We need a small air gripper for our range: the 16 mm bore size, with two fingers that swing open like a beak. The buyers build pick-and-place machines and get it through dealers. They bolt on their own jaws and rarely ring us, so it has to fit what they already have. Plan on 5,000 a year. Dealers want to list it near €120, which means it must leave us for under €45. We're a small precision machining shop. There's money for one expensive tool plus a few cheap ones, and assembly is two people at one bench.

At 0.5 MPa each finger should close with 0.39 N·m, which is 19.5 N at 20 mm from its pivot, and carry a 0.1 kg part between them. Swing is 15° out to 5° in from parallel, powered both ways, at 180 cycles a minute. Air is filtered, 0.1 to 0.6 MPa, and the surroundings are -10 to 60 °C. Keep it under 110 g, 70 mm long and 40 mm high with the fingers in any position. Customers stand these side by side at 26 mm pitch, or lay them flat on a plate that runs under the whole body.

What it must fit: M4 threads in the rear face on a 15 x 22 diagonal, round a 17 H9 register 1.5 deep; M4 in both sides, 24 apart, 24.5 from the rear; M4 underneath, 16 apart, 30 from the rear. Two M5 ports on top, 13 apart, 18.3 from the rear. Slide-in switches 6.2 wide, D-Y59 pattern, top and bottom. Existing jaws take two M3 screws 7 apart, the outer one 4 from the fingertip, on a straight seat 16 long and 7 thick. They're cut for pivots 16 apart and 18.6 behind the outer screw.

The designer's answer:

## What the jaws and the air leave me

The existing jaws fix the pivots at 8 mm either side of the centreline. A 16 mm bore has 201 mm², so 0.5 MPa gives 101 N at most. Each finger needs 390 N·mm after friction, and I allow about 18% for friction, so I look for some 480 N·mm.

The structure is sized at 0.6 MPa: 121 N of piston force, and 23.4 N on each jaw at 20 mm.

## One piston is not enough

| Layout | Closing moment per finger, before friction | Result |
|---|---|---|
| One piston pulls inner arms | 79 N / 2 x 8 = 315 N·mm | Too weak; even the full bore area gives only 402 |
| One piston pushes heels outside the pivots | 101 N / 2 x lever | Needs a 9.5 mm lever, so a body 40 mm high before anything stands on it |
| Two pistons on one rod, with a fixed wall between | about 630 N·mm | Strong enough, but the wall and a front gland bring it close to 70 mm long, and the rod must come apart to pass the wall, which costs pieces |
| Two pistons driven apart in one bore | 491 N·mm | Chosen |

Closing air enters between the pistons. The inner piston pulls the finger arms rearward through its rod. The outer piston slides on that rod and pushes forward on a heel outside each pivot. With a 7.45 mm rod, each piston gives about 79 N:

- Parallel: 39.4 x 8 + 39.2 x 4.5 = 491 N·mm.
- 15° out: 39.4 x 8.57 + 39.2 x 3.60 = 479 N·mm, the worst place.
- 5° in: about 503 N·mm.

The two forces on a finger are nearly equal and opposite, so with the fingers parallel the pivot carries little more than the grip reaction while closing. Opening air acts behind the inner piston alone and loads each pivot with 60 N at 0.6 MPa.

## Fingers that share one mould

Both arms must reach the same pin on the centreline. Each is 1.8 mm thick and set to one side of the middle, so two identical fingers, one turned half round, lie side by side in a 4.2 mm rod slot. One mould makes both, which is all the tooling money allows.

The pin travels straight while the arm swings, so its distance from the pivot changes from 8.00 to 8.28 mm. An open fork takes that up. One roller on the pin serves both forks.

The heels also get rollers. A plain heel at a friction coefficient of 0.15 would rub with 5.9 N, 5.2 mm behind the pivot. That loses 31 N·mm, more than I can spare. The rollers are 4.6 mm in diameter. On nominal sizes, with the fingers 5° in, the lower one stays 0.66 mm inside the underside, clear of the customer's plate. For that the body reaches 15.7 mm below the bore's axis, against 15.3 mm above it. With 15.3 mm below as well, play and tolerances could leave the roller of an empty finger 0.26 mm proud.

## The thrust plate and the pins

The outer piston ends in a plate 26.6 mm high, wider than the bore, so the pistons go in from the front. The plate is 7.7 mm wide in an 8 mm slot, which stops it turning. Its weakest section is where the ribs end, 9 mm from the axis: 47 N x 3.74 mm on 7.7 x 2 mm gives 34 MPa, low for 6061-T6. Roller contact is harsher: √(10 N/mm x 58,000 MPa / (π x 2.3 mm)) is about 280 MPa on the hard coat. That needs a life test.

The pivot shafts are 2.97 mm in diameter. The worst load comes when empty fingers close onto the stop: 47 N from the heel and 28 N from the arm, both forward. That gives 75 N x 8 mm / 8 = 75 N·mm, or 29 MPa. They are 23 mm long in a 23.6 mm body and held by M3 set screws from above and below, so nothing stands out toward the next gripper.

## Getting opening air behind the piston

Both ports sit 18.3 mm from the rear. The closing port lies over the gap between the pistons, so a 0.5 mm drilling from its floor enters there. The opening port is too far forward to reach the rear chamber. A 1.6 mm lengthwise drilling, shut by a pressed ball, leads to a plugged seat 7 mm from the rear, and a second 0.5 mm drilling goes down from there.

These drillings also set the speed. Adjustable needles would cost two more fine parts and a setting job at the bench. Users who want it slower can put meter-out fittings in the ports.

The port pitch leaves 0.7 mm of metal between port thread and switch groove.

## Sealing, stops and sensing

The sliding seals are NBR rings of 60 Shore A, squeezed about 14%, to keep friction low. A urethane ring on the rod ends the opening stroke, and an identical one on the rear cap ends the closing stroke. A ring magnet on the inner piston works the switches. Piston and body are both non-magnetic, so its field reaches them. The lower groove's lips take up the body's extra 0.4 mm, so both switches sit equally close to the magnet.

## Materials and processes at 5,000 a year

| Piece | Material | Process, and what it asks |
|---|---|---|
| Body | Aluminium 6063-T6 | Own extrusion, which gives both switch grooves; held with the thicker groove lips down, milled, fine bored, hard anodised with the register masked |
| Finger, 2 | Stainless 420 | Metal injection moulded, tapped, hardened; sides and fork ground |
| Inner piston | Stainless 303 | Turned, seal land ground, slotted, cross-reamed |
| Outer piston | Aluminium 6061-T6 | Turned, plate milled, hard anodised |
| Cap | Aluminium 6061-T6 | Turned, anodised |
| Pivot shafts, centre pin, rollers | Stainless 420 | Turned, hardened, ground |
| Plug | Brass C360 | Turned from hexagon bar, nickel plated |
| Bumper, 2 | Urethane rubber | Cut from strip on a cheap steel-rule die |

The body holds about 17.5 cm³ of metal. In steel it would weigh some 137 g alone, so it is aluminium.

Bought: O-rings, magnet, needles for the heel rollers, set screws, circlip, E-ring, ball and sealing washer. There are no cables inside. The switch leads and air hoses belong to the host machine.

## Assembly and service

1. Press the ball into the body.
2. Fit seals, magnet and bumper to the pistons, and pass the rod through the outer piston.
3. Hold the centre roller in the rod slot, push in the pin and fit its E-ring.
4. Slide the group into the bore from the front.
5. Fit a roller and needle to each finger. The slot walls will keep the needle in.
6. Hook each fork over the centre roller, push in the pivot shaft and tighten its two set screws.
7. Fit the cap, with its O-ring and bumper, and the circlip from the rear, then the plug on its washer.

For service the same steps run backwards, except that the ball stays in, and the cap, which has nothing to pull on, is pushed out with the rod once the fingers are off. Removing the plug gives access to the rear throttle for cleaning.

## Check against the brief

| Target | Verdict |
|---|---|
| 0.39 N·m per finger at 0.5 MPa | To be tested. I estimate 0.40 parallel and 0.39 at 15° out, so there is no real margin |
| 0.1 kg part | Met: 2 x 19.5 N x 0.2 friction = 7.8 N against 1 N of weight, which leaves 6.8 N, enough for the arm to accelerate upward at 68 m/s² |
| 15° out to 5° in | Met by geometry on nominal sizes: the pin's stroke is 8 x (tan 15° + tan 5°) = 2.84 mm. Empty fingers go to about 7° in as bumper and pins give |
| 180 cycles a minute | To be tested. Full grip is estimated at 55 ms of a 333 ms cycle |
| 0.1 to 0.6 MPa | To be tested at both ends. At 0.6 MPa the bending stresses are low, but the roller contact needs its life test; at 0.1 MPa opening has 20 N of air against an estimated 15 N of friction |
| -10 to 60 °C | To be tested for seal friction when cold |
| Under 110 g | Met on estimate, 96 g; weigh the first ones |
| 70 mm long, 40 mm high | Met: 63.5 at the longest, and 35.2 from open fingertip to plug head |
| 26 mm pitch | Met: 23.6 |
| Flat on a plate | Met by this sum, with the 7° still to be tested. With empty fingers 7° in, the lower roller clears the plate by 0.58 mm on nominal sizes. Play in roller, needle and pivot takes about 0.09 mm, the general tolerance from bore to underside 0.2 mm, and the limits of heel, pivots and their fits 0.15 mm, which leaves 0.14 mm. An open fingertip dips 1.4 mm below the underside, so the plate should end near the front face |
| Threads, ports, jaws | Met: M4 on 15 x 22 in the rear, 24 apart and 24.5 from the rear in the sides, 16 apart and 30 from the rear underneath; M5 ports 13 apart, 18.3 from the rear; M3 jaw screws 7 apart, the outer one 4 from the tip, on seats 16 long and 7 thick, with pivots 16 apart and 18.6 behind that screw |
| Switches | Not shown yet: the grooves are 6.3 mm wide for a 6.2 mm switch, but the general tolerance of ±0.2 mm could pinch it. The width needs its own limit on the drawing, agreed with the extruder |
| 17 H9 register | Met: it is masked when the body is hard anodised, as the coat would take about 0.025 mm off the diameter |
| Under €45 | Not costed. The single finger mould, extruded grooves and fixed throttles serve it, but prices for the pieces, the tools' share and the bench time have to be added up before release |

Grip is lost with the air, and a part let go by a moving arm can hit someone, so the instructions in every box must tell the machine builder to guard the arm's reach, or to hold the grip with a pilot-operated check valve and hand vent in the closing line. A builder who fits the valve must test its holding time and its release at 0.1 MPa.

A trade-off I accept: the finger slot has no dust cover. Still open: the side threads break into the switch grooves, so a side screw that goes in more than about 8.5 mm blocks a switch. We must ask the buyers how deep their present screws go, and print the limit in the instructions.

design.py (build123d, millimetres) builds the pieces and their assembly, and ends with product, the parts list, where each made piece names the folder of its shop programs. Its other words: bodies: what moves as one, the first standing still; joins: how the copies of a body hold; joints: a tree, each at 0 in the pose drawn; flexible: thin and springy; stops: copies that meet at the end of a range; loops: pins that close a linkage; followers: pushed along until they touch; order: each copy with the way it comes from, and how far; show: about six seconds of the product at work; stands: false if it is held, hung or bolted down; mounted: what a wall, door or bench holds; along: threaded on before the wire is fixed; part_of: the larger machine; yearly: how many are made in a year; spec: the ratings, loads, sizes and flows of such a product; turn: leaves its place by turning; drives: what moves each axis; tools: tool points with their payload; tolerances: datums, sizes and fits that matter, by piece.

FILE: design.py
"""Pneumatic angular gripper: two fingers, two coaxial pistons, 16 mm bore, standing fully open."""
from math import acos, atan2, cos, degrees, hypot, pi, radians, sin, tan

from build123d import *


# Threads: pitch and tap drill by major diameter
PITCH = {3: 0.5, 4: 0.7, 5: 0.8}
TAP_DRILL = {3: 2.5, 4: 3.3, 5: 4.2}
DRILL_POINT = 140
SINK = 0.7  # a countersink's diameter over its thread's
EDGE = 0.3  # edge break and lead-in
SMALL_EDGE = 0.15
SEAL_LEAD = 30  # half angle of the cones that the seals enter by
PIN_PLAY = 0.03
HARD_COAT = 0.025  # hard anodise on body and outer piston; sizes are as cut, and half of it grows outward

# Body: X from the rear face along the bore, Z toward the ports
BODY_L, BODY_T, BODY_R = 44.6, 23.6, 0.4
BODY_TOP, BODY_FOOT = 15.3, 15.7  # from the bore's axis; the deeper foot keeps the lower heel roller off the host's plate
BORE = 16
RECESS_D, RECESS_USABLE = 17, 1.5  # 17 H9 register for the host, masked from the hard coat
RELIEF_D, RELIEF_EDGE = 17, 0.4  # keeps the seals off the edges of the finger slot
SLOT_W, SLOT_DEPTH, SLOT_EDGE = 8, 13.9, 0.5
SLOT_X = BODY_L - SLOT_DEPTH
# Groove for a slide-in solid-state switch, 6.2 wide, of the D-Y59 pattern
GROOVE_MOUTH, GROOVE_W, GROOVE_UNDERCUT, GROOVE_DEPTH = 5.2, 6.3, 6.6, 5.8
# Width, and depth from the top; the lower groove lies as far from the bore, so the mouth is cut long enough for the foot
GROOVE_WALL = [(GROOVE_MOUTH, BODY_TOP - BODY_FOOT), (GROOVE_MOUTH, 1.2), (GROOVE_W, 1.5), (GROOVE_W, 2.7), (GROOVE_UNDERCUT, 2.9),
               (GROOVE_UNDERCUT, 3.8), (GROOVE_W, 4), (GROOVE_W, GROOVE_DEPTH)]
PIVOT_D, PIVOT_Z, PIVOT_SINK = 3, 8, 4
PIVOT_X = BODY_L - 3.9
PIVOTS = [(PIVOT_X, PIVOT_Z), (PIVOT_X, -PIVOT_Z)]  # x, z
SET_M, SET_L, SET_X, SET_Y, SET_THREAD, SET_DRILLED = 3, 4, 41, 8, 6.8, 7.6
SET_HOLES = [(SET_X, -SET_Y), (SET_X, SET_Y)]  # x, y
SET_KEY, SET_SOCKET, SET_POINT = 1.5, 1.5, 0.35  # ISO 4026 set screws, fitted with thread lock
MOUNT_M, MOUNT_THREAD, MOUNT_DRILLED = 4, 8, 9.1  # M4 x 0.7 for the host's screws
CROSS_X, CROSS_PITCH = PIVOT_X - 16.2, 24
CROSS_HOLES = [(CROSS_X, CROSS_PITCH / 2), (CROSS_X, -CROSS_PITCH / 2)]  # x, z
FOOT_X, FOOT_PITCH = BODY_L - 14.6, 16  # mounting threads in the underside
FOOT_HOLES = [(FOOT_X, -FOOT_PITCH / 2), (FOOT_X, FOOT_PITCH / 2)]  # x, y
REAR_Y, REAR_Z = 15 / 2, 22 / 2  # mounting threads in the rear face
REAR_HOLES = [(-REAR_Y, REAR_Z), (REAR_Y, -REAR_Z)]  # y, z

PORT_M, PORT_X, PORT_Y, PLUG_X = 5, 18.3, 6.5, 7
PORT_THREAD, PORT_DRILLED = 6.4, 7.6
SHUT_PORT, OPEN_PORT, PLUG_SEAT = (PORT_X, -PORT_Y), (PORT_X, PORT_Y), (PLUG_X, PORT_Y)
THROTTLE_D, THROTTLE_DEPTH = 0.5, 11.3  # fixed throttles from the shut port and the plug seat into the bore
THROTTLES = [SHUT_PORT, PLUG_SEAT]
PASSAGE_D, PASSAGE_Y, PASSAGE_Z, PASSAGE_L = 1.6, 7.5, 8, 18  # joins the open port to the plug seat
BALL_D, BALL_SEAT_D, BALL_SEAT_L, BALL_X = 2.5, 2.45, 2.4, 1.9  # pressed to the seat's step, it shuts the passage
BALL_DRILL, BALL_DRILLED = 2.3, 3

# Rear cap and its DIN 472 circlip
CLIP_T, CLIP_GROOVE_D, CLIP_GROOVE_W = 1, 17.8, 1.15  # the width's limits lie within the standard's 1.1 H13
CLIP_INNER_D, CLIP_OFFSET, CLIP_LUG_D, CLIP_EYE_D, CLIP_LUG_R, CLIP_LUG_ANGLE = 14.6, 0.5, 3.4, 1.7, 6.7, 28
CAP_X = RECESS_USABLE + CLIP_T
CAP_FLANGE_D, CAP_FLANGE_T, CAP_D = RECESS_D - 0.08, 1.5, BORE - 0.08  # the flange's land bridges the circlip groove
CAP_STUD_D, CAP_STUD_T = 7.5, 0.8  # the head that the closing bumper is buttoned over
CLIP_ROOM = 0.2  # 0.07 of it is left with groove, shoulder and flange at their limits
RECESS_DEPTH = CAP_X + CAP_FLANGE_T + CLIP_ROOM
CAP_SEAL, CAP_CORD, CAP_GROOVE_D, CAP_GROOVE_W, CAP_GROOVE_AT = 14, 1, 14.45, 1.4, 2.2

# Finger: X from the pivot to the tip, Z outward
OPEN_ANGLE, SHUT_ANGLE = 15, -5
FINGER_L, FINGER_T, FINGER_W, TIP_EDGE, SIDE_EDGE = 22.6, 7, SLOT_W - 0.1, 0.6, 0.4
SEAT_X = FINGER_L - 16
JAW_M, JAW_FIRST, JAW_PITCH, JAW_SINK = 3, 4, 7, 4.2
JAW_HOLES = [FINGER_L - JAW_FIRST, FINGER_L - JAW_FIRST - JAW_PITCH]
NECK_Z, NECK_X, WAIST_X, HUB_R = 3.3, 5.5, 3.4, 2.7
HEEL_X, HEEL_Z, HEEL_R, HEEL_FRONT, HEEL_CORNER, ROOT_R = -2.9, 4.5, 1.8, 2.8, 0.8, 1.5
HEEL_BACK = degrees(atan2(HEEL_Z, HEEL_X) + acos((HUB_R - HEEL_R) / hypot(HEEL_X, HEEL_Z)))  # normal of the heel's back
POCKET_W, POCKET_FRONT, POCKET_FLOOR, POCKET_R = 5.4, 0.7, 2.4, 0.2
RAMP_FROM, RAMP_TO = 4.5, 7  # relief beside the arm, which runs out in the jaw seat
ARM_T, ARM_Y, ARM_FRONT, ARM_BACK, ARM_L = 1.8, 1, 3.9, 3.6, 11.6
ARM_SHOULDER, ARM_KNEE, ARM_TIP = 5, 9.8, 2.8
FORK_W, FORK_ROOT = 4, 7.4
ROLLER_D, ROLLER_L = 4.6, 5  # with the fingers shut, the lower roller stays inside the underside mounting face
# The roller's axle is a DIN 5402 needle, a greased slip fit in the heel; the slot's walls cover both its ends
NEEDLE_D, NEEDLE_L, NEEDLE_HOLE, ROLLER_BORE = 2, 7.8, 2.05, 2.1
SHAFT_D, SHAFT_L, SHAFT_EDGE = PIVOT_D - PIN_PLAY, 23, 0.2
SHAFT_NECK_D, SHAFT_NECK_W = 2.6, 3  # seats for the set screws


def pin_x(angle):
    """Where the centre pin stands when each finger is that far out."""
    return PIVOT_X + PIVOT_Z * tan(radians(angle))


def on_finger(x, z, angle=OPEN_ANGLE):
    """A point of the upper finger, from the rear face and from the bore's axis."""
    a = radians(angle)
    return PIVOT_X + x * cos(a) - z * sin(a), PIVOT_Z + x * sin(a) + z * cos(a)


PIN_X = pin_x(OPEN_ANGLE)
STROKE = PIN_X - pin_x(SHUT_ANGLE)
ROLLER_X, ROLLER_Z = on_finger(HEEL_X, HEEL_Z)
OUTER_STROKE = on_finger(HEEL_X, HEEL_Z, SHUT_ANGLE)[0] - ROLLER_X

# Rod end and centre pin
ROD_END_D, ROD_NOSE, ROD_EDGE, ROD_SLOT_W, ROD_SLOT_DEPTH = 6.8, 3.3, 0.3, 4.2, 9
# The slotted end passes clear through the rod seal, which then rides up a cone onto its land
ROD_BORE, ROD_END_L, ROD_CONE = 7.5, ROD_SLOT_DEPTH + 0.3, 15
ROD_D = ROD_BORE - 0.05
ROD_CONE_L = (ROD_D - ROD_END_D) / 2 / tan(radians(ROD_CONE))
PIN_HOLE, PIN_SINK, PIN_HEAD_D, PIN_HEAD_T, PIN_L = 2.5, 3.1, 3.3, 1, 8.6
PIN_D = PIN_HOLE - PIN_PLAY
E_GROOVE_D, E_GROOVE_W, E_RING_D, E_RING_T, E_RING_GAP = 1.9, 0.55, 4.5, 0.5, 1.6  # DIN 6799 size 1.9
E_GROOVE_AT = ROD_END_D + 0.1
CENTRE_ROLLER_D, CENTRE_ROLLER_L, CENTRE_ROLLER_BORE = FORK_W - 0.04, 4, 2.55  # one greased roller bears both forks

# Thrust plate on the outer piston's nose; the finger slot keeps it from turning
PLATE_H, PLATE_W, PLATE_T = 26.6, SLOT_W - 0.3, 2
PLATE_HUB_D, PLATE_R = 12, 3.5
RIB_D, RIB_T = 18, 1  # thickens the roots of both wings

# Pistons, their seals, the magnet and the bumpers
PISTON_D = BORE - 0.08
# Rings of 60 Shore A, squeezed 14% after anodising, and 8 to 20% at the limits of cord, groove and bore
CORD, PISTON_SEAL, SEAL_GROOVE_D, SEAL_GROOVE_W, ROD_GROOVE_D = 1.5, 13, 13.45, 2, 10
OUTER_L, OUTER_GUIDE, OUTER_NECK_D, OUTER_SEAL_AT, ROD_SEAL_AT = 13.7, 7.5, 11, 1.5, 4
HEAD_T, HEAD_RECESS_D, HEAD_RECESS_DEPTH = 5.5, 8, 3.5  # the recess clears the cap's stud
CORE_D, CORE_DEPTH = 4, 22  # a blind bore lightens the rod
INNER_SEAL_AT = (HEAD_T - SEAL_GROOVE_W) / 2
MAGNET_D, MAGNET_T = 14.5, 2.5
BUMPER_D, BUMPER_BORE, BUMPER_T = 12, 6.5, 1.5  # one on the rod ends the opening stroke, one on the cap the closing stroke
BUMPER_GAP = 0.08  # taken up by the play of pins and rollers at full opening
OUTER_X = ROLLER_X - ROLLER_D / 2 - OUTER_L
INNER_X = OUTER_X - BUMPER_GAP - BUMPER_T - MAGNET_T - HEAD_T
PIN_AT = PIN_X - INNER_X
INNER_L = PIN_AT + ROD_NOSE
CAP_T = INNER_X - STROKE - BUMPER_T - CAP_X

# Plug, tight on its washer: it shuts the seat through which the rear throttle is drilled and cleaned
PLUG_AF, PLUG_CORNERS, PLUG_HEAD, PLUG_TOP_D, PLUG_CROWN, PLUG_CROWN_R, PLUG_UNDER = 7, 7.7, 2.3, 6.2, 1, 2, 0.2
PLUG_SLOT_W, PLUG_SLOT_DEPTH, PLUG_TURN = 1.2, 1.2, 52
PLUG_L, PLUG_RELIEF_D, PLUG_RELIEF_W, PLUG_POINT = 5.5, 3.9, 0.8, 0.5
PLUG_COLLAR_D = PORT_M - 0.1  # centres the sealing washer
GASKET_D, GASKET_T = 7, 0.5  # as tightened
PLUG_THREAD_AT = GASKET_T + PLUG_RELIEF_W

AXIS_Z = on_finger(FINGER_L - TIP_EDGE, FINGER_T / 2)[1]  # the open lower fingertip is the lowest point
TOP_Z = AXIS_Z + BODY_TOP
RATED_MPA, PEAK_MPA, STROKE_SECONDS = 0.5, 0.6, 0.035
BASE = (Align.CENTER, Align.CENTER, Align.MIN)
CORNER = (Align.MIN, Align.MIN)


def point_length(d):
    return d / 2 / tan(radians(DRILL_POINT / 2))


def lead_length(step):
    return step / tan(radians(SEAL_LEAD))


def drilled(d, depth):
    """The room of a drilled hole, from z = 0 down."""
    with BuildPart() as hole:
        with BuildSketch(Plane.XZ):
            Polygon((0, 0), (0, -depth - point_length(d)), (d / 2, -depth), (d / 2, 0), align=None)
        revolve(axis=Axis.Z)
    return hole.part


def tapped(m, thread, depth):
    """The room of a blind, countersunk tapped hole, from z = 0 down."""
    core = TAP_DRILL[m]
    with BuildPart() as hole:
        with BuildSketch(Plane.XZ):
            Polygon((0, 0), (0, -depth - point_length(core)), (core / 2, -depth), (core / 2, -thread),
                    (m / 2, -thread), (m / 2, -SINK / 2), ((m + SINK) / 2, 0), align=None)
        revolve(axis=Axis.Z)
    return hole.part


def sunk_bore(d, mouth, length):
    """The room of a through hole along Z, countersunk at both ends."""
    end, sink = length / 2, (mouth - d) / 2
    with BuildPart() as hole:
        with BuildSketch(Plane.XZ):
            Polygon((0, -end), (mouth / 2, -end), (d / 2, sink - end), (d / 2, end - sink), (mouth / 2, end), (0, end), align=None)
        revolve(axis=Axis.Z)
    return hole.part


def band(inner_d, outer_d, at, width):
    """The section of a ring groove round Z."""
    with BuildSketch(Plane.XZ) as section:
        with Locations((inner_d / 2, at)):
            Rectangle((outer_d - inner_d) / 2, width, align=CORNER)
    return section.sketch


def body_section():
    """The extruded outline with its two switch grooves."""
    wall = [(w / 2, BODY_TOP - depth) for w, depth in GROOVE_WALL]
    with BuildSketch(Plane.YZ) as section:
        with Locations((0, (BODY_TOP - BODY_FOOT) / 2)):
            RectangleRounded(BODY_T, BODY_TOP + BODY_FOOT, BODY_R)
        with PolarLocations(0, 2):
            Polygon(*[(-y, z) for y, z in wall], *reversed(wall), align=None, mode=Mode.SUBTRACT)
        inside = section.vertices().filter_by_position(Axis.X, -GROOVE_UNDERCUT, GROOVE_UNDERCUT)
        levels = inside.group_by(lambda v: round(abs(v.Y), 3))
        fillet(levels[0] + levels[-2] + levels[-1], EDGE)
    return section.sketch


def make_body():
    top = Plane.XY.offset(BODY_TOP)
    underside = Plane((0, 0, -BODY_FOOT), x_dir=(1, 0, 0), z_dir=(0, 0, -1))
    near, far = Plane.XZ.offset(BODY_T / 2), Plane((0, BODY_T / 2, 0), x_dir=(1, 0, 0), z_dir=(0, 1, 0))
    rearward = (0, -90, 0)
    with BuildPart() as body:
        extrude(body_section(), BODY_L, dir=(1, 0, 0))
        # Finger slot
        with Locations((SLOT_X, 0, 0)):
            Box(SLOT_DEPTH, SLOT_W, 2 * BODY_FOOT, align=(Align.MIN, Align.CENTER, Align.CENTER), mode=Mode.SUBTRACT)
        rims = body.edges().filter_by(Axis.X).filter_by(lambda e: abs(abs(e.center().Y) - SLOT_W / 2) < 0.01)
        chamfer(rims, SLOT_EDGE)
        # Register, circlip groove, cylinder bore and front relief
        with BuildSketch(Plane.XY):
            Polygon((0, 0), (BODY_L, 0), (BODY_L, RELIEF_D / 2 + RELIEF_EDGE), (BODY_L - RELIEF_EDGE, RELIEF_D / 2),
                    (SLOT_X, RELIEF_D / 2), (SLOT_X - lead_length((RELIEF_D - BORE) / 2), BORE / 2),
                    (RECESS_DEPTH + lead_length(EDGE), BORE / 2), (RECESS_DEPTH, BORE / 2 + EDGE),
                    (RECESS_DEPTH, RECESS_D / 2), (EDGE, RECESS_D / 2), (0, RECESS_D / 2 + EDGE), align=None)
            with Locations((RECESS_USABLE, 0)):
                Rectangle(CLIP_GROOVE_W, CLIP_GROOVE_D / 2, align=CORNER)
        revolve(axis=Axis.X, mode=Mode.SUBTRACT)
        # Pivot holes and side mounting threads
        for side in (near, far):
            with Locations(side), Locations(*PIVOTS):
                CounterSinkHole(PIVOT_D / 2, PIVOT_SINK / 2, BODY_T / 2, 90)
            with Locations(side), Locations(*CROSS_HOLES):
                CounterSinkHole(MOUNT_M / 2, (MOUNT_M + SINK) / 2, BODY_T / 2, 90)
        with Locations(top, underside), Locations(*SET_HOLES):
            add(tapped(SET_M, SET_THREAD, SET_DRILLED), mode=Mode.SUBTRACT)
        # Mounting threads in the underside and the rear face
        with Locations(*[underside.location * Location(p) for p in FOOT_HOLES],
                       *[Location((0, y, z), rearward) for y, z in REAR_HOLES]):
            add(tapped(MOUNT_M, MOUNT_THREAD, MOUNT_DRILLED), mode=Mode.SUBTRACT)
        # Ports and plug seat
        with Locations(top), Locations(SHUT_PORT, OPEN_PORT, PLUG_SEAT):
            add(tapped(PORT_M, PORT_THREAD, PORT_DRILLED), mode=Mode.SUBTRACT)
        # Air drillings
        with Locations(top), Locations(*THROTTLES):
            add(drilled(THROTTLE_D, THROTTLE_DEPTH), mode=Mode.SUBTRACT)
        with Locations(Location((0, PASSAGE_Y, PASSAGE_Z), rearward)):
            add(drilled(PASSAGE_D, PASSAGE_L), mode=Mode.SUBTRACT)
            add(drilled(BALL_DRILL, BALL_DRILLED), mode=Mode.SUBTRACT)
            CounterSinkHole(BALL_SEAT_D / 2, BALL_SEAT_D / 2 + SMALL_EDGE, BALL_SEAT_L, 90)
    return body.part


def finger_outline():
    """Jaw seat, neck, hub and heel, seen along the pivot."""
    half, crown = FINGER_T / 2, HEEL_Z + HEEL_R
    with BuildSketch(Plane.XZ) as outline:
        with BuildLine():
            heel = CenterArc((HEEL_X, HEEL_Z), HEEL_R, 90, HEEL_BACK - 90)
            hub = CenterArc((0, 0), HUB_R, HEEL_BACK, 270 - HEEL_BACK)
            Line(heel @ 1, hub @ 0)
            Polyline(hub @ 1, (WAIST_X, -HUB_R), (NECK_X, -NECK_Z), (SEAT_X - EDGE, -NECK_Z), (SEAT_X, -half),
                     (FINGER_L, -half), (FINGER_L, half), (SEAT_X, half), (NECK_X, NECK_Z), (HEEL_FRONT, NECK_Z),
                     (HEEL_FRONT, crown), heel @ 0)
        make_face()
        chamfer(outline.vertices().group_by(Axis.X)[-1], TIP_EDGE)
        fillet(outline.vertices().sort_by_distance((HEEL_FRONT, crown))[0], HEEL_CORNER)
        fillet(outline.vertices().sort_by_distance((HEEL_FRONT, NECK_Z))[0], ROOT_R)
    return outline.sketch


def arm_outline(fork):
    """The thin forked arm that reaches into the rod's slot."""
    with BuildSketch(Plane.XZ.offset(ARM_Y)) as outline:
        Polygon((0, 0), (-HUB_R, 0), (-ARM_BACK, -ARM_SHOULDER), (-ARM_BACK, -ARM_KNEE), (-ARM_TIP, -ARM_L),
                (ARM_TIP, -ARM_L), (ARM_FRONT, -ARM_KNEE), (ARM_FRONT, -NECK_Z), (NECK_X, -NECK_Z), (NECK_X, 0), align=None)
        fillet(outline.vertices().sort_by_distance((ARM_FRONT, -NECK_Z))[0], ROOT_R)
        SlotCenterPoint((0, -ARM_L), (0, -FORK_ROOT), fork, mode=Mode.SUBTRACT)
    return outline.sketch


def roller_pocket(top=FINGER_T):
    """The room for the roller between the heel's cheeks; its floor lies square to the line from pivot to roller."""
    def floor(x):
        return x, (POCKET_FLOOR * hypot(HEEL_X, HEEL_Z) - HEEL_X * x) / HEEL_Z

    rear = HEEL_X - ROLLER_D / 2
    with BuildPart() as pocket:
        with BuildSketch(Plane.XZ) as outline:
            Polygon(floor(rear), floor(POCKET_FRONT), (POCKET_FRONT, top), (rear, top), align=None)
            fillet(outline.vertices().sort_by_distance(floor(POCKET_FRONT))[0], ROOT_R)
        extrude(amount=POCKET_W / 2, both=True)
        rims = pocket.edges().filter_by(Plane.XZ)
        fillet(rims.filter_by(lambda e: e.center().X > rear + EDGE and e.center().Z < top - EDGE), POCKET_R)
    return pocket.part


def finger_blank(stock=0):
    """Jaw, hub, heel and arm, before pocket and holes, with that much stock on each side and across the fork."""
    side, half, neck = FINGER_W / 2 + stock, FINGER_T / 2, HEEL_FRONT + ROOT_R
    with BuildPart() as blank:
        # The jaw's rim is chamfered on the side away from the arm
        with BuildSketch(Plane.XZ) as jaw:
            with Locations((neck, -half)):
                Rectangle(FINGER_L - neck, FINGER_T, align=CORNER)
            chamfer(jaw.vertices().group_by(Axis.X)[-1], TIP_EDGE)
        extrude(amount=side, both=True)
        chamfer(blank.edges().group_by(Axis.Y)[-1].sort_by(Axis.X)[1:], SIDE_EDGE + stock)
        # Hub and heel
        with Locations((neck, 0, 0)):
            Box(FINGER_L, 2 * side, 2 * FINGER_T, align=(Align.MAX, Align.CENTER, Align.CENTER))
        extrude(finger_outline(), FINGER_W, both=True, mode=Mode.INTERSECT)
        # Arm, and the relief beside it
        extrude(arm_outline(FORK_W - stock), ARM_T / 2, both=True)
        with BuildSketch(Plane.XZ.offset(ARM_Y + ARM_T / 2)):
            Polygon((WAIST_X, -half), (RAMP_TO, -half), (RAMP_FROM, -HUB_R), (WAIST_X, -HUB_R), align=None)
        extrude(amount=side, mode=Mode.SUBTRACT)
    return blank.part


def make_finger():
    with BuildPart() as finger:
        add(finger_blank())
        add(roller_pocket(), mode=Mode.SUBTRACT)
        # Pivot bore and needle bore, with a lead-in on each side
        with Locations(Plane.XZ):
            add(sunk_bore(PIVOT_D, PIVOT_D + 2 * EDGE, FINGER_W), mode=Mode.SUBTRACT)
            with Locations((HEEL_X, HEEL_Z)):
                add(sunk_bore(NEEDLE_HOLE, NEEDLE_HOLE + 2 * SMALL_EDGE, FINGER_W), mode=Mode.SUBTRACT)
        # Threads for the user's jaw, countersunk on both seats
        with Locations(*[(x, 0) for x in JAW_HOLES]):
            add(sunk_bore(JAW_M, JAW_SINK, FINGER_T), mode=Mode.SUBTRACT)
    return finger.part


def make_inner_piston():
    step = INNER_L - ROD_END_L
    with BuildPart() as piston:
        Cylinder(PISTON_D / 2, HEAD_T, align=BASE)
        chamfer(piston.edges().filter_by(GeomType.CIRCLE), EDGE)
        with BuildSketch(Plane.XZ):
            Polygon((0, 0), (ROD_D / 2, 0), (ROD_D / 2, step - ROD_CONE_L), (ROD_END_D / 2, step),
                    (ROD_END_D / 2, INNER_L), (0, INNER_L), align=None)
        revolve(axis=Axis.Z)
        chamfer(piston.edges().sort_by(Axis.Z)[-1], ROD_EDGE)
        # Recess and core, and grooves for the seal and the bumper
        Cylinder(HEAD_RECESS_D / 2, HEAD_RECESS_DEPTH, align=BASE, mode=Mode.SUBTRACT)
        add(drilled(CORE_D, CORE_DEPTH), rotation=(180, 0, 0), mode=Mode.SUBTRACT)
        revolve(band(SEAL_GROOVE_D, BORE, INNER_SEAL_AT, SEAL_GROOVE_W), Axis.Z, mode=Mode.SUBTRACT)
        revolve(band(BUMPER_BORE, BORE, HEAD_T + MAGNET_T, BUMPER_T), Axis.Z, mode=Mode.SUBTRACT)
        # Slot for the finger arms, and the hole for the centre pin
        with Locations((0, 0, INNER_L - ROD_SLOT_DEPTH)):
            Box(BORE, ROD_SLOT_W, ROD_SLOT_DEPTH, align=BASE, mode=Mode.SUBTRACT)
        with Locations(Location((0, 0, PIN_AT), (90, 0, 0))):
            add(sunk_bore(PIN_HOLE, PIN_SINK + 2 * EDGE, ROD_END_D + 2 * EDGE), mode=Mode.SUBTRACT)
    return piston.part


def plate_outline():
    """The thrust plate that bears on both heel rollers."""
    with BuildSketch(Plane.XY.offset(OUTER_L)) as outline:
        Rectangle(PLATE_H, PLATE_W)
        Circle(PLATE_HUB_D / 2)
        fillet(outline.vertices().filter_by_position(Axis.X, -PLATE_HUB_D / 2, PLATE_HUB_D / 2), PLATE_R)
    return outline.sketch


def make_outer_piston():
    with BuildPart() as piston:
        # Sleeve
        Cylinder(PISTON_D / 2, OUTER_GUIDE, align=BASE)
        chamfer(piston.edges().sort_by(Axis.Z)[0], EDGE)
        Cylinder(OUTER_NECK_D / 2, OUTER_L, align=BASE)
        extrude(plate_outline(), PLATE_T + RIB_T, dir=(0, 0, -1))
        revolve(band(RIB_D, 2 * PLATE_H, OUTER_L - PLATE_T - RIB_T, RIB_T), Axis.Z, mode=Mode.SUBTRACT)
        with Locations(Location((0, 0, OUTER_L)), Rotation(180, 0, 0)):
            CounterSinkHole(ROD_BORE / 2, ROD_BORE / 2 + EDGE, OUTER_L, 90)
        revolve(band(SEAL_GROOVE_D, BORE, OUTER_SEAL_AT, SEAL_GROOVE_W), Axis.Z, mode=Mode.SUBTRACT)
        revolve(band(0, ROD_GROOVE_D, ROD_SEAL_AT, SEAL_GROOVE_W), Axis.Z, mode=Mode.SUBTRACT)
    return piston.part


def make_cap():
    # Shuts the bore; its stud carries the bumper that ends the closing stroke
    with BuildPart() as cap:
        Cylinder(CAP_FLANGE_D / 2, CAP_FLANGE_T, align=BASE)
        chamfer(cap.edges().filter_by(GeomType.CIRCLE), SMALL_EDGE)
        Cylinder(CAP_D / 2, CAP_T, align=BASE)
        chamfer(cap.edges().sort_by(Axis.Z)[-1], EDGE)
        Cylinder(CAP_STUD_D / 2, CAP_T + BUMPER_T + CAP_STUD_T, align=BASE)
        chamfer(cap.edges().sort_by(Axis.Z)[-1], EDGE)
        revolve(band(BUMPER_BORE, BORE, CAP_T, BUMPER_T), Axis.Z, mode=Mode.SUBTRACT)
        revolve(band(CAP_GROOVE_D, BORE, CAP_GROOVE_AT, CAP_GROOVE_W), Axis.Z, mode=Mode.SUBTRACT)
    return cap.part


def make_pivot_shaft():
    with BuildPart() as shaft:
        Cylinder(SHAFT_D / 2, SHAFT_L)
        chamfer(shaft.edges().filter_by(GeomType.CIRCLE), SHAFT_EDGE)
        for z in (-SET_Y, SET_Y):
            revolve(band(SHAFT_NECK_D, PIVOT_D, z - SHAFT_NECK_W / 2, SHAFT_NECK_W), Axis.Z, mode=Mode.SUBTRACT)
    return shaft.part


def make_centre_pin():
    with BuildPart() as pin:
        Cylinder(PIN_D / 2, PIN_L, align=BASE)
        chamfer(pin.edges().sort_by(Axis.Z)[-1], EDGE)
        with Locations((0, 0, -PIN_HEAD_T)):
            Cylinder(PIN_HEAD_D / 2, PIN_HEAD_T, align=BASE)
        chamfer(pin.edges().sort_by(Axis.Z)[0], SMALL_EDGE)
        revolve(band(E_GROOVE_D, PIN_HOLE, E_GROOVE_AT, E_GROOVE_W), Axis.Z, mode=Mode.SUBTRACT)
    return pin.part


def make_heel_roller():
    with BuildPart() as roller:
        Cylinder(ROLLER_D / 2, ROLLER_L)
        chamfer(roller.edges().filter_by(GeomType.CIRCLE), SMALL_EDGE)
        add(sunk_bore(ROLLER_BORE, ROLLER_BORE + 2 * EDGE, ROLLER_L), mode=Mode.SUBTRACT)
    return roller.part


def make_centre_roller():
    with BuildPart() as roller:
        Cylinder(CENTRE_ROLLER_D / 2, CENTRE_ROLLER_L)
        chamfer(roller.edges().filter_by(GeomType.CIRCLE), SMALL_EDGE)
        add(sunk_bore(CENTRE_ROLLER_BORE, CENTRE_ROLLER_BORE + 2 * EDGE, CENTRE_ROLLER_L), mode=Mode.SUBTRACT)
    return roller.part


def plug_crown():
    """The arc that blends the head's corners into its top: radius, height."""
    return RadiusArc((PLUG_TOP_D / 2, PLUG_HEAD), (PLUG_CORNERS / 2, PLUG_HEAD - PLUG_CROWN), PLUG_CROWN_R)


def make_plug():
    with BuildPart() as plug:
        with BuildSketch(Plane.XZ):
            with BuildLine():
                crown = add(plug_crown()).edge()
                Polyline(crown @ 0, (0, PLUG_HEAD), (0, -PLUG_L), (PORT_M / 2 - PLUG_POINT, -PLUG_L),
                         (PORT_M / 2, PLUG_POINT - PLUG_L), (PORT_M / 2, -PLUG_THREAD_AT), (PLUG_RELIEF_D / 2, -PLUG_THREAD_AT),
                         (PLUG_RELIEF_D / 2, -GASKET_T), (PLUG_COLLAR_D / 2, -GASKET_T), (PLUG_COLLAR_D / 2, 0),
                         (PLUG_AF / 2, 0), (PLUG_CORNERS / 2, PLUG_UNDER), crown @ 1)
            make_face()
        revolve(axis=Axis.Z)
        with BuildSketch():
            RegularPolygon(PLUG_AF / 2, 6, major_radius=False)
        extrude(amount=PLUG_L, both=True, mode=Mode.INTERSECT)
        with Locations((0, 0, PLUG_HEAD - PLUG_SLOT_DEPTH)):
            Box(PLUG_SLOT_W, PLUG_CORNERS, PLUG_SLOT_DEPTH, align=BASE, mode=Mode.SUBTRACT)
    return plug.part


def flat_ring(outer_d, inner_d, thickness):
    with BuildPart() as ring:
        Cylinder(outer_d / 2, thickness, align=BASE)
        Hole(inner_d / 2)
    return ring.part


def make_bumper():
    return flat_ring(BUMPER_D, BUMPER_BORE, BUMPER_T)


def make_magnet():
    return flat_ring(MAGNET_D, ROD_BORE, MAGNET_T)


def make_sealing_washer():
    return flat_ring(GASKET_D, PORT_M, GASKET_T)


def o_ring(bore, cord):
    with BuildPart() as ring:
        Torus((bore + cord) / 2, cord / 2)
    return ring.part


def make_piston_seal():
    return o_ring(PISTON_SEAL, CORD)


def make_rod_seal():
    return o_ring(ROD_BORE, CORD)


def make_cap_seal():
    return o_ring(CAP_SEAL, CAP_CORD)


def make_circlip():
    gap = CLIP_GROOVE_D * tan(radians(CLIP_LUG_ANGLE))
    with BuildPart() as clip:
        with BuildSketch():
            Circle(CLIP_GROOVE_D / 2)
            with Locations((CLIP_OFFSET, 0)):
                Circle(CLIP_INNER_D / 2, mode=Mode.SUBTRACT)
            Polygon((0, 0), (CLIP_GROOVE_D, -gap), (CLIP_GROOVE_D, gap), align=None, mode=Mode.SUBTRACT)
            with PolarLocations(CLIP_LUG_R, 2, -CLIP_LUG_ANGLE, 2 * CLIP_LUG_ANGLE, endpoint=True):
                Circle(CLIP_LUG_D / 2)
                Circle(CLIP_EYE_D / 2, mode=Mode.SUBTRACT)
        extrude(amount=CLIP_T)
    return clip.part


def make_e_ring():
    with BuildPart() as ring:
        with BuildSketch():
            Circle(E_RING_D / 2)
            Circle(E_GROOVE_D / 2, mode=Mode.SUBTRACT)
            Rectangle(E_RING_D, E_RING_GAP, align=(Align.MIN, Align.CENTER), mode=Mode.SUBTRACT)
        extrude(amount=E_RING_T)
    return ring.part


def make_set_screw():
    with BuildPart() as screw:
        with Locations((0, 0, -SET_L)):
            Cylinder(SET_M / 2, SET_L, align=BASE)
        chamfer(screw.edges().sort_by(Axis.Z)[0], SET_POINT)
        with BuildSketch():
            RegularPolygon(SET_KEY / 2, 6, major_radius=False)
        extrude(amount=-SET_SOCKET, mode=Mode.SUBTRACT)
    return screw.part


def make_needle():
    with BuildPart() as needle:
        Cylinder(NEEDLE_D / 2, NEEDLE_L)
        fillet(needle.edges().filter_by(GeomType.CIRCLE), EDGE)
    return needle.part


def make_ball():
    with BuildPart() as ball:
        Sphere(BALL_D / 2)
    return ball.part


def in_bore(x):
    """On the bore's axis, the piece's Z toward the fingers."""
    return Location((x, 0, AXIS_Z), (0, 90, 0))


def across(x, y, z):
    """The piece's Z along the pivots, z above the bore's axis."""
    return Location((x, y, AXIS_Z + z), (-90, 0, 0))


def diameter(d, z, size, **finish):
    """The limits of a turned piece's round face at that height."""
    return {"at": [0, d / 2, z], "size": size, **finish}


if __name__ == "__main__":
    finger, shaft, set_screw, piston_seal = make_finger(), make_pivot_shaft(), make_set_screw(), make_piston_seal()
    heel_roller, needle, bumper = make_heel_roller(), make_needle(), make_bumper()
    halves = [Location((0, 0, AXIS_Z), (turn, 0, 0)) for turn in (0, 180)]
    set_top = PIVOT_Z + SHAFT_NECK_D / 2 + SET_L
    assembly = Compound(children=[
        Location((0, 0, AXIS_Z)) * make_body(),  # Body-1
        *[half * Location((PIVOT_X, 0, PIVOT_Z), (0, -OPEN_ANGLE, 0)) * finger for half in halves],  # Finger
        *[across(x, 0, z) * shaft for x, z in PIVOTS],  # Pivot shaft
        *[half * Location((x, y, set_top)) * set_screw for half in halves for x, y in SET_HOLES],  # Set screw
        *[across(ROLLER_X, 0, z) * heel_roller for z in (ROLLER_Z, -ROLLER_Z)],  # Heel roller
        *[across(ROLLER_X, 0, z) * needle for z in (ROLLER_Z, -ROLLER_Z)],  # Needle
        in_bore(INNER_X) * make_inner_piston(),  # Inner piston-1
        in_bore(INNER_X + INNER_SEAL_AT + SEAL_GROOVE_W / 2) * piston_seal,  # Piston seal-1
        in_bore(INNER_X + HEAD_T) * make_magnet(),  # Magnet-1
        in_bore(INNER_X + HEAD_T + MAGNET_T) * bumper,  # Bumper-1
        across(PIN_X, -ROD_END_D / 2, 0) * make_centre_pin(),  # Centre pin-1
        across(PIN_X, 0, 0) * make_centre_roller(),  # Centre roller-1
        across(PIN_X, E_GROOVE_AT - ROD_END_D / 2, 0) * Rotation(0, 0, 180) * make_e_ring(),  # E ring-1
        in_bore(OUTER_X) * make_outer_piston(),  # Outer piston-1
        in_bore(OUTER_X + OUTER_SEAL_AT + SEAL_GROOVE_W / 2) * piston_seal,  # Piston seal-2
        in_bore(OUTER_X + ROD_SEAL_AT + SEAL_GROOVE_W / 2) * make_rod_seal(),  # Rod seal-1
        in_bore(CAP_X) * make_cap(),  # Cap-1
        in_bore(CAP_X + CAP_GROOVE_AT + CAP_GROOVE_W / 2) * make_cap_seal(),  # Cap seal-1
        in_bore(CAP_X + CAP_T) * bumper,  # Bumper-2
        in_bore(RECESS_USABLE) * make_circlip(),  # Circlip-1
        Location((BALL_X, PASSAGE_Y, AXIS_Z + PASSAGE_Z)) * make_ball(),  # Ball-1
        Location((*PLUG_SEAT, TOP_Z)) * make_sealing_washer(),  # Sealing washer-1
        Location((*PLUG_SEAT, TOP_Z + GASKET_T), (0, 0, PLUG_TURN)) * make_plug(),  # Plug-1
    ])

SWING = OPEN_ANGLE - SHUT_ANGLE
BORE_AREA = pi / 4 * BORE ** 2
GRIP_MOMENT, GRIP_POINT = 390, 20  # rated N mm on each finger, and the rated grip point from the pivot
GRIP_X, GRIP_Z = on_finger(GRIP_POINT, -FINGER_T / 2)
PARALLEL = pin_x(0) - PIN_X

product = {
    "name": "Pneumatic angular gripper, 16 mm bore",
    "yearly": 5000,
    "pieces": {
        "Body": {"folder": "body", "material": "aluminium 6063-T6", "finish": "anodised aluminium",
                 "threads": [{"male": False, "d": PORT_M, "pitch": PITCH[PORT_M], "from": [*PLUG_SEAT, BODY_TOP],
                              "to": [*PLUG_SEAT, BODY_TOP - PORT_THREAD]}]},
        "Finger": {"folder": "finger", "material": "stainless steel 420", "finish": "stainless steel"},
        "Inner piston": {"folder": "inner_piston", "material": "stainless steel 303", "finish": "stainless steel"},
        "Outer piston": {"folder": "outer_piston", "material": "aluminium 6061-T6", "finish": "anodised aluminium"},
        "Cap": {"folder": "cap", "material": "aluminium 6061-T6", "finish": "anodised aluminium"},
        "Pivot shaft": {"folder": "pivot_shaft", "material": "stainless steel 420", "finish": "stainless steel"},
        "Centre pin": {"folder": "centre_pin", "material": "stainless steel 420", "finish": "stainless steel"},
        "Heel roller": {"folder": "heel_roller", "material": "stainless steel 420", "finish": "stainless steel"},
        "Centre roller": {"folder": "centre_roller", "material": "stainless steel 420", "finish": "stainless steel"},
        "Plug": {"folder": "plug", "material": "brass C360", "finish": "nickel",
                 "threads": [{"male": True, "d": PORT_M, "pitch": PITCH[PORT_M], "from": [0, 0, -PLUG_THREAD_AT],
                              "to": [0, 0, -PLUG_L]}]},
        "Bumper": {"folder": "bumper", "material": "rubber", "finish": "#d9b45a plastic"},  # urethane of 90 Shore A
        # The magnet is a cylinder's sensing ring, which its supplier moulds to size
        "Magnet": {"bought": "rubber-bonded ring magnet 14.5 x 7.5 x 2.5, axially magnetised", "finish": "black plastic", "grams": 1},
        "Piston seal": {"bought": "ORING 13x1.5, 60 Shore A", "material": "rubber NBR"},
        "Rod seal": {"bought": "ORING 7.5x1.5, 60 Shore A", "material": "rubber NBR"},
        "Cap seal": {"bought": "ORING 14x1", "material": "rubber NBR"},
        "Sealing washer": {"bought": "M5 port gasket 7 x 5 x 0.5, NBR on steel", "finish": "black rubber", "grams": 0.06},
        "Circlip": {"bought": "DIN 472 internal circlip 17 x 1", "material": "spring steel", "finish": "blackened steel", "flexible": True},
        "E ring": {"bought": "DIN6799 1.9"},
        "Set screw": {"bought": "ISO4026 M3x4"},
        "Needle": {"bought": "DIN 5402 needle roller 2 x 7.8, hardened and ground", "material": "bearing steel 100Cr6", "finish": "steel"},
        "Ball": {"bought": "BALL 2.5"},
    },
    "bodies": {
        "body": ["Body-1"],
        "inner piston": ["Inner piston-1", "Piston seal-1", "Magnet-1", "Bumper-1", "Centre pin-1", "E ring-1",
                         "Centre roller-1"],
        "outer piston": ["Outer piston-1", "Piston seal-2", "Rod seal-1"],
        "upper finger": ["Finger-1", "Needle-1"],
        "lower finger": ["Finger-2", "Needle-2"],
        "upper heel roller": ["Heel roller-1"],
        "lower heel roller": ["Heel roller-2"],
    },
    "joins": [["Ball-1", "Body-1", "press"], ["Circlip-1", "Body-1", "snap"]],
    "joints": [
        {"name": "stroke", "type": "slide", "on": "body", "moves": "inner piston", "at": [INNER_X + HEAD_T / 2, 0, AXIS_Z], "axis": [1, 0, 0], "range": [-STROKE, 0]},
        {"name": "thrust", "type": "slide", "on": "body", "moves": "outer piston", "at": [OUTER_X + OUTER_GUIDE / 2, 0, AXIS_Z], "axis": [1, 0, 0], "range": [0, OUTER_STROKE]},
        {"name": "upper swing", "type": "hinge", "on": "body", "moves": "upper finger", "at": [PIVOT_X, 0, AXIS_Z + PIVOT_Z], "axis": [0, 1, 0], "range": [0, SWING]},
        {"name": "lower swing", "type": "hinge", "on": "body", "moves": "lower finger", "at": [PIVOT_X, 0, AXIS_Z - PIVOT_Z], "axis": [0, -1, 0], "range": [0, SWING]},
        {"name": "upper heel roll", "type": "hinge", "on": "upper finger", "moves": "upper heel roller", "at": [ROLLER_X, 0, AXIS_Z + ROLLER_Z], "axis": [0, 1, 0]},
        {"name": "lower heel roll", "type": "hinge", "on": "lower finger", "moves": "lower heel roller", "at": [ROLLER_X, 0, AXIS_Z - ROLLER_Z], "axis": [0, -1, 0]},
    ],
    "loops": [
        {"type": "slot", "between": ["upper finger", "inner piston"], "at": [PIN_X, -ARM_Y, AXIS_Z], "axis": [0, 1, 0],
         "along": [PIVOT_X - PIN_X, 0, PIVOT_Z]},
        {"type": "slot", "between": ["lower finger", "inner piston"], "at": [PIN_X, ARM_Y, AXIS_Z], "axis": [0, 1, 0],
         "along": [PIVOT_X - PIN_X, 0, -PIVOT_Z]},
    ],
    "followers": [{"joint": "thrust", "between": ["Outer piston-1", "Heel roller-1"], "toward": 1}],
    "stops": [{"joint": "stroke", "at": -STROKE, "between": ["Inner piston-1", "Bumper-2"]},
              {"joint": "stroke", "at": 0, "between": ["Bumper-1", "Outer piston-1"]}],
    # Supply: filtered air at 0.1 to 0.6 MPa from the host's 5/2 valve, which also serves as the stop circuit.
    # The gripper has no cable or board; the magnet works the user's switches in the two grooves.
    # Shut port: air parts the pistons with 79 N each at 0.5 MPa. On levers of 8 and 4.5 that is 0.49 N m a finger,
    # about 0.40 after friction, for a rating of 0.39. Open port: 101 N behind the inner piston, 0.40 N m before friction.
    # The throttles meter the air in and out: the piston meets a bumper at about 0.14 m/s, and the grip is full after
    # 55 ms, in time for 180 cycles a minute. The user sets slower speeds with meter-out fittings in the ports.
    "drives": [{"joint": "stroke", "by": ["Body-1", "Inner piston-1"], "rated": round(RATED_MPA * BORE_AREA),
                "peak": round(PEAK_MPA * BORE_AREA), "speed": round(STROKE / STROKE_SECONDS)}],
    "tools": [{"on": "Finger-1", "at": [GRIP_X, 0, AXIS_Z + GRIP_Z], "payload_kg": 0.1}],
    # Each group is built in a nest: one gripper holds a roller on its axis while the other pushes the pin or needle in.
    "order": [
        {"put": ["Body-1"]},
        {"put": ["Ball-1"], "from": [-1, 0, 0], "travel": 10},
        {"group": "sleeve", "steps": [
            {"put": ["Outer piston-1"]},
            {"put": ["Rod seal-1"], "from": [-1, 0, 0], "travel": 15},
            {"put": ["Piston seal-2"], "from": [-1, 0, 0], "travel": 15}]},
        {"group": "pistons", "steps": [
            {"put": ["Inner piston-1"]},
            {"put": ["Piston seal-1"], "from": [-1, 0, 0], "travel": 10},
            {"put": ["Magnet-1"], "from": [1, 0, 0], "travel": 35},
            {"put": ["Bumper-1"], "from": [1, 0, 0], "travel": 35},
            {"put": ["@sleeve"], "from": [1, 0, 0], "travel": 35},
            {"put": ["Centre roller-1"], "from": [1, 0, 0], "travel": 10},
            {"put": ["Centre pin-1"], "from": [0, -1, 0], "travel": 20},
            {"put": ["E ring-1"], "from": [1, 0, 0], "travel": 8}]},
        {"put": ["@pistons"], "from": [1, 0, 0], "travel": 40},
        *[step for k, side in ((1, 1), (2, -1)) for step in (
            {"group": f"finger {k}", "steps": [
                {"put": [f"Finger-{k}"]},
                {"put": [f"Heel roller-{k}"], "from": [0, 0, side], "travel": 15},
                {"put": [f"Needle-{k}"], "from": [0, -side, 0], "travel": 15}]},
            {"put": [f"@finger {k}"], "turn": {"at": [PIN_X, 0, AXIS_Z], "axis": [0, side, 0], "angle": OPEN_ANGLE},
             "from": [0, 0, side], "travel": 25},
            {"put": [f"Pivot shaft-{k}"], "from": [0, -1, 0], "travel": 30},
            {"put": [f"Set screw-{2 * k - 1}", f"Set screw-{2 * k}"], "from": [0, 0, side], "travel": 12})],
        {"group": "cap", "steps": [
            {"put": ["Cap-1"]},
            {"put": ["Cap seal-1"], "from": [1, 0, 0], "travel": 12},
            {"put": ["Bumper-2"], "from": [1, 0, 0], "travel": 8}]},
        {"put": ["@cap"], "from": [-1, 0, 0], "travel": 15},
        {"put": ["Circlip-1"], "from": [-1, 0, 0], "travel": 10},
        {"put": ["Sealing washer-1"], "from": [0, 0, 1], "travel": 10},
        {"put": ["Plug-1"], "from": [0, 0, 1], "travel": 12},
    ],
    "show": [{"move": {"stroke": PARALLEL}, "seconds": 1}, {"move": {"stroke": PARALLEL}, "seconds": 0.6},
             {"move": {"stroke": 0}, "seconds": 0.8}, {"move": {"stroke": -STROKE}, "seconds": 1.2},
             {"move": {"stroke": 0}, "seconds": 1.2}, {"move": {"stroke": -STROKE}, "seconds": 0.6},
             {"move": {"stroke": 0}, "seconds": 0.6}],
    # Limits hold as cut. Running play at the limits, after anodising: pistons 0.03 to 0.10, rod 0.025 to 0.05,
    # pivots 0.03 to 0.05, centre pin 0.03 to 0.05, forks 0.02 to 0.07, fingers in their slot 0.025 to 0.125
    "tolerances": {
        "Body": {"general": "ISO 2768-mK", "datums": [[0, -REAR_Y, -REAR_Z], [PORT_X, 0, -BORE / 2]],
                 "features": [{"at": [PORT_X, 0, -BORE / 2], "size": "H8", "ra": 0.4},
                              *[{"at": [x, RECESS_D / 2, 0], "size": "H9"} for x in (RECESS_USABLE / 2, CAP_X + CAP_FLANGE_T / 2)],
                              {"at": [RECESS_USABLE + CLIP_GROOVE_W / 2, CLIP_GROOVE_D / 2, 0], "size": "H11"},
                              *[{"at": [x, (RECESS_D + CLIP_GROOVE_D) / 4, 0], "place": 0.025}
                                for x in (RECESS_USABLE, RECESS_USABLE + CLIP_GROOVE_W)],
                              {"at": [RECESS_DEPTH, RECESS_D / 2 - 0.1, 0], "place": 0.05},
                              *[{"at": [PIVOT_X, y, CROSS_PITCH / 2], "place": 0.02, "ra": 0.8} for y in (-SLOT_W / 2, SLOT_W / 2)],
                              *[{"at": [x, -(SLOT_W / 2 + 1), z], "size": "H7", "position": 0.05} for x, z in PIVOTS]]},
        "Finger": {"general": "ISO 2768-mK", "datums": [[JAW_HOLES[1], -FINGER_W / 2, 0], [PIVOT_D / 2, 0, 0]],
                   "features": [{"at": [PIVOT_D / 2, 0, 0], "size": "H7", "ra": 0.4},
                                *[feature for side in (1, -1) for feature in (
                                    {"at": [HEEL_X, side * (POCKET_W + FINGER_W) / 4, HEEL_Z], "size": "H12", "position": 0.1},
                                    {"at": [JAW_HOLES[1], side * FINGER_W / 2, 0], "place": 0.005, "ra": 0.4},
                                    {"at": [side * FORK_W / 2, -ARM_Y, -ARM_KNEE], "place": 0.01, "ra": 0.4},
                                    {"at": [0, side * ARM_T / 2 - ARM_Y, -ARM_SHOULDER], "place": 0.05})]]},
        "Inner piston": {"general": "ISO 2768-fH",
                         "features": [*[diameter(PISTON_D, z, "h7", ra=0.4) for z in (INNER_SEAL_AT / 2, HEAD_T - INNER_SEAL_AT / 2)],
                                      diameter(SEAL_GROOVE_D, HEAD_T / 2, "h8", ra=0.8),
                                      diameter(ROD_D, INNER_L / 2, "h6", ra=0.2),
                                      diameter(BUMPER_BORE, HEAD_T + MAGNET_T + BUMPER_T / 2, "js12"),
                                      diameter(ROD_END_D, INNER_L - ROD_NOSE / 3, "h9"),
                                      {"at": [0, ROD_SLOT_W / 2 + EDGE, PIN_AT], "size": "H7"}]},
        "Outer piston": {"general": "ISO 2768-fH",
                         "features": [*[diameter(PISTON_D, z, "h7", ra=0.4) for z in (OUTER_SEAL_AT / 2, OUTER_GUIDE - 1)],
                                      diameter(SEAL_GROOVE_D, OUTER_SEAL_AT + SEAL_GROOVE_W / 2, "h8", ra=0.8),
                                      diameter(ROD_BORE, OUTER_GUIDE, "H7", ra=0.8),
                                      diameter(ROD_GROOVE_D, ROD_SEAL_AT + SEAL_GROOVE_W / 2, "H9", ra=0.8)]},
        "Cap": {"general": "ISO 2768-fH", "datums": [[0, 0, 0], [0, CAP_D / 2, (CAP_FLANGE_T + CAP_GROOVE_AT) / 2]],
                "features": [diameter(CAP_D, (CAP_FLANGE_T + CAP_GROOVE_AT) / 2, "h8"),
                             diameter(CAP_FLANGE_D, CAP_FLANGE_T / 2, "h9"),
                             diameter(CAP_GROOVE_D, CAP_GROOVE_AT + CAP_GROOVE_W / 2, "h8", ra=0.8),
                             diameter(BUMPER_BORE, CAP_T + BUMPER_T / 2, "js12"),
                             {"at": [0, CAP_D / 2 + SMALL_EDGE, CAP_FLANGE_T], "place": 0.05}]},
        "Pivot shaft": {"general": "ISO 2768-mK", "features": [diameter(SHAFT_D, 0, "h6", ra=0.2)]},
        "Centre pin": {"general": "ISO 2768-fH",
                       "features": [diameter(PIN_D, ROD_END_D / 2, "h6", ra=0.2),
                                    diameter(E_GROOVE_D, E_GROOVE_AT + E_GROOVE_W / 2, "h11")]},
        "Centre roller": {"general": "ISO 2768-fH",
                          "features": [diameter(CENTRE_ROLLER_D, 0, "h6", ra=0.2), diameter(CENTRE_ROLLER_BORE, 0, "H9")]},
        "Heel roller": {"general": "ISO 2768-fH",
                        "features": [diameter(ROLLER_D, 0, "h6", ra=0.2), diameter(ROLLER_BORE, 0, "H9")]},
    },
    "stands": False,
    "mounted": ["Body-1"],
    "part_of": "pick-and-place robot",
    "spec": {
        "grams": 96,
        "size": [PIVOT_X + FINGER_L, BODY_T, None],
        "celsius": [-10, 60],
        "mates": [["Body-1", "M5"], ["Body-1", "M4"], ["Finger-1", "M3"], ["Finger-2", "M3"]],
        "work": [{"drive": "stroke", "by": "fluid", "out": "upper swing", "travel": SWING, "newtons": GRIP_MOMENT,
                  "rated": round(RATED_MPA * BORE_AREA)}],
        "loads": [{"in": "Body-1", "bar": 10 * PEAK_MPA},
                  *[{"on": f"Finger-{k}", "newtons": GRIP_MOMENT / GRIP_POINT * PEAK_MPA / RATED_MPA, "way": [0, 0, side],
                     "at": [GRIP_X, 0, AXIS_Z + side * GRIP_Z]} for k, side in ((1, 1), (2, -1))]],
        "flows": [{"of": "air", "bar": 10 * PEAK_MPA, "in": [*SHUT_PORT, TOP_Z - 1],
                   "out": [OUTER_X - BUMPER_T / 2, -(BORE + BUMPER_D) / 4, AXIS_Z]},
                  {"of": "air", "bar": 10 * PEAK_MPA, "in": [*OPEN_PORT, TOP_Z - 1],
                   "out": [INNER_X - STROKE / 2, PORT_Y, AXIS_Z]}],
    },
}
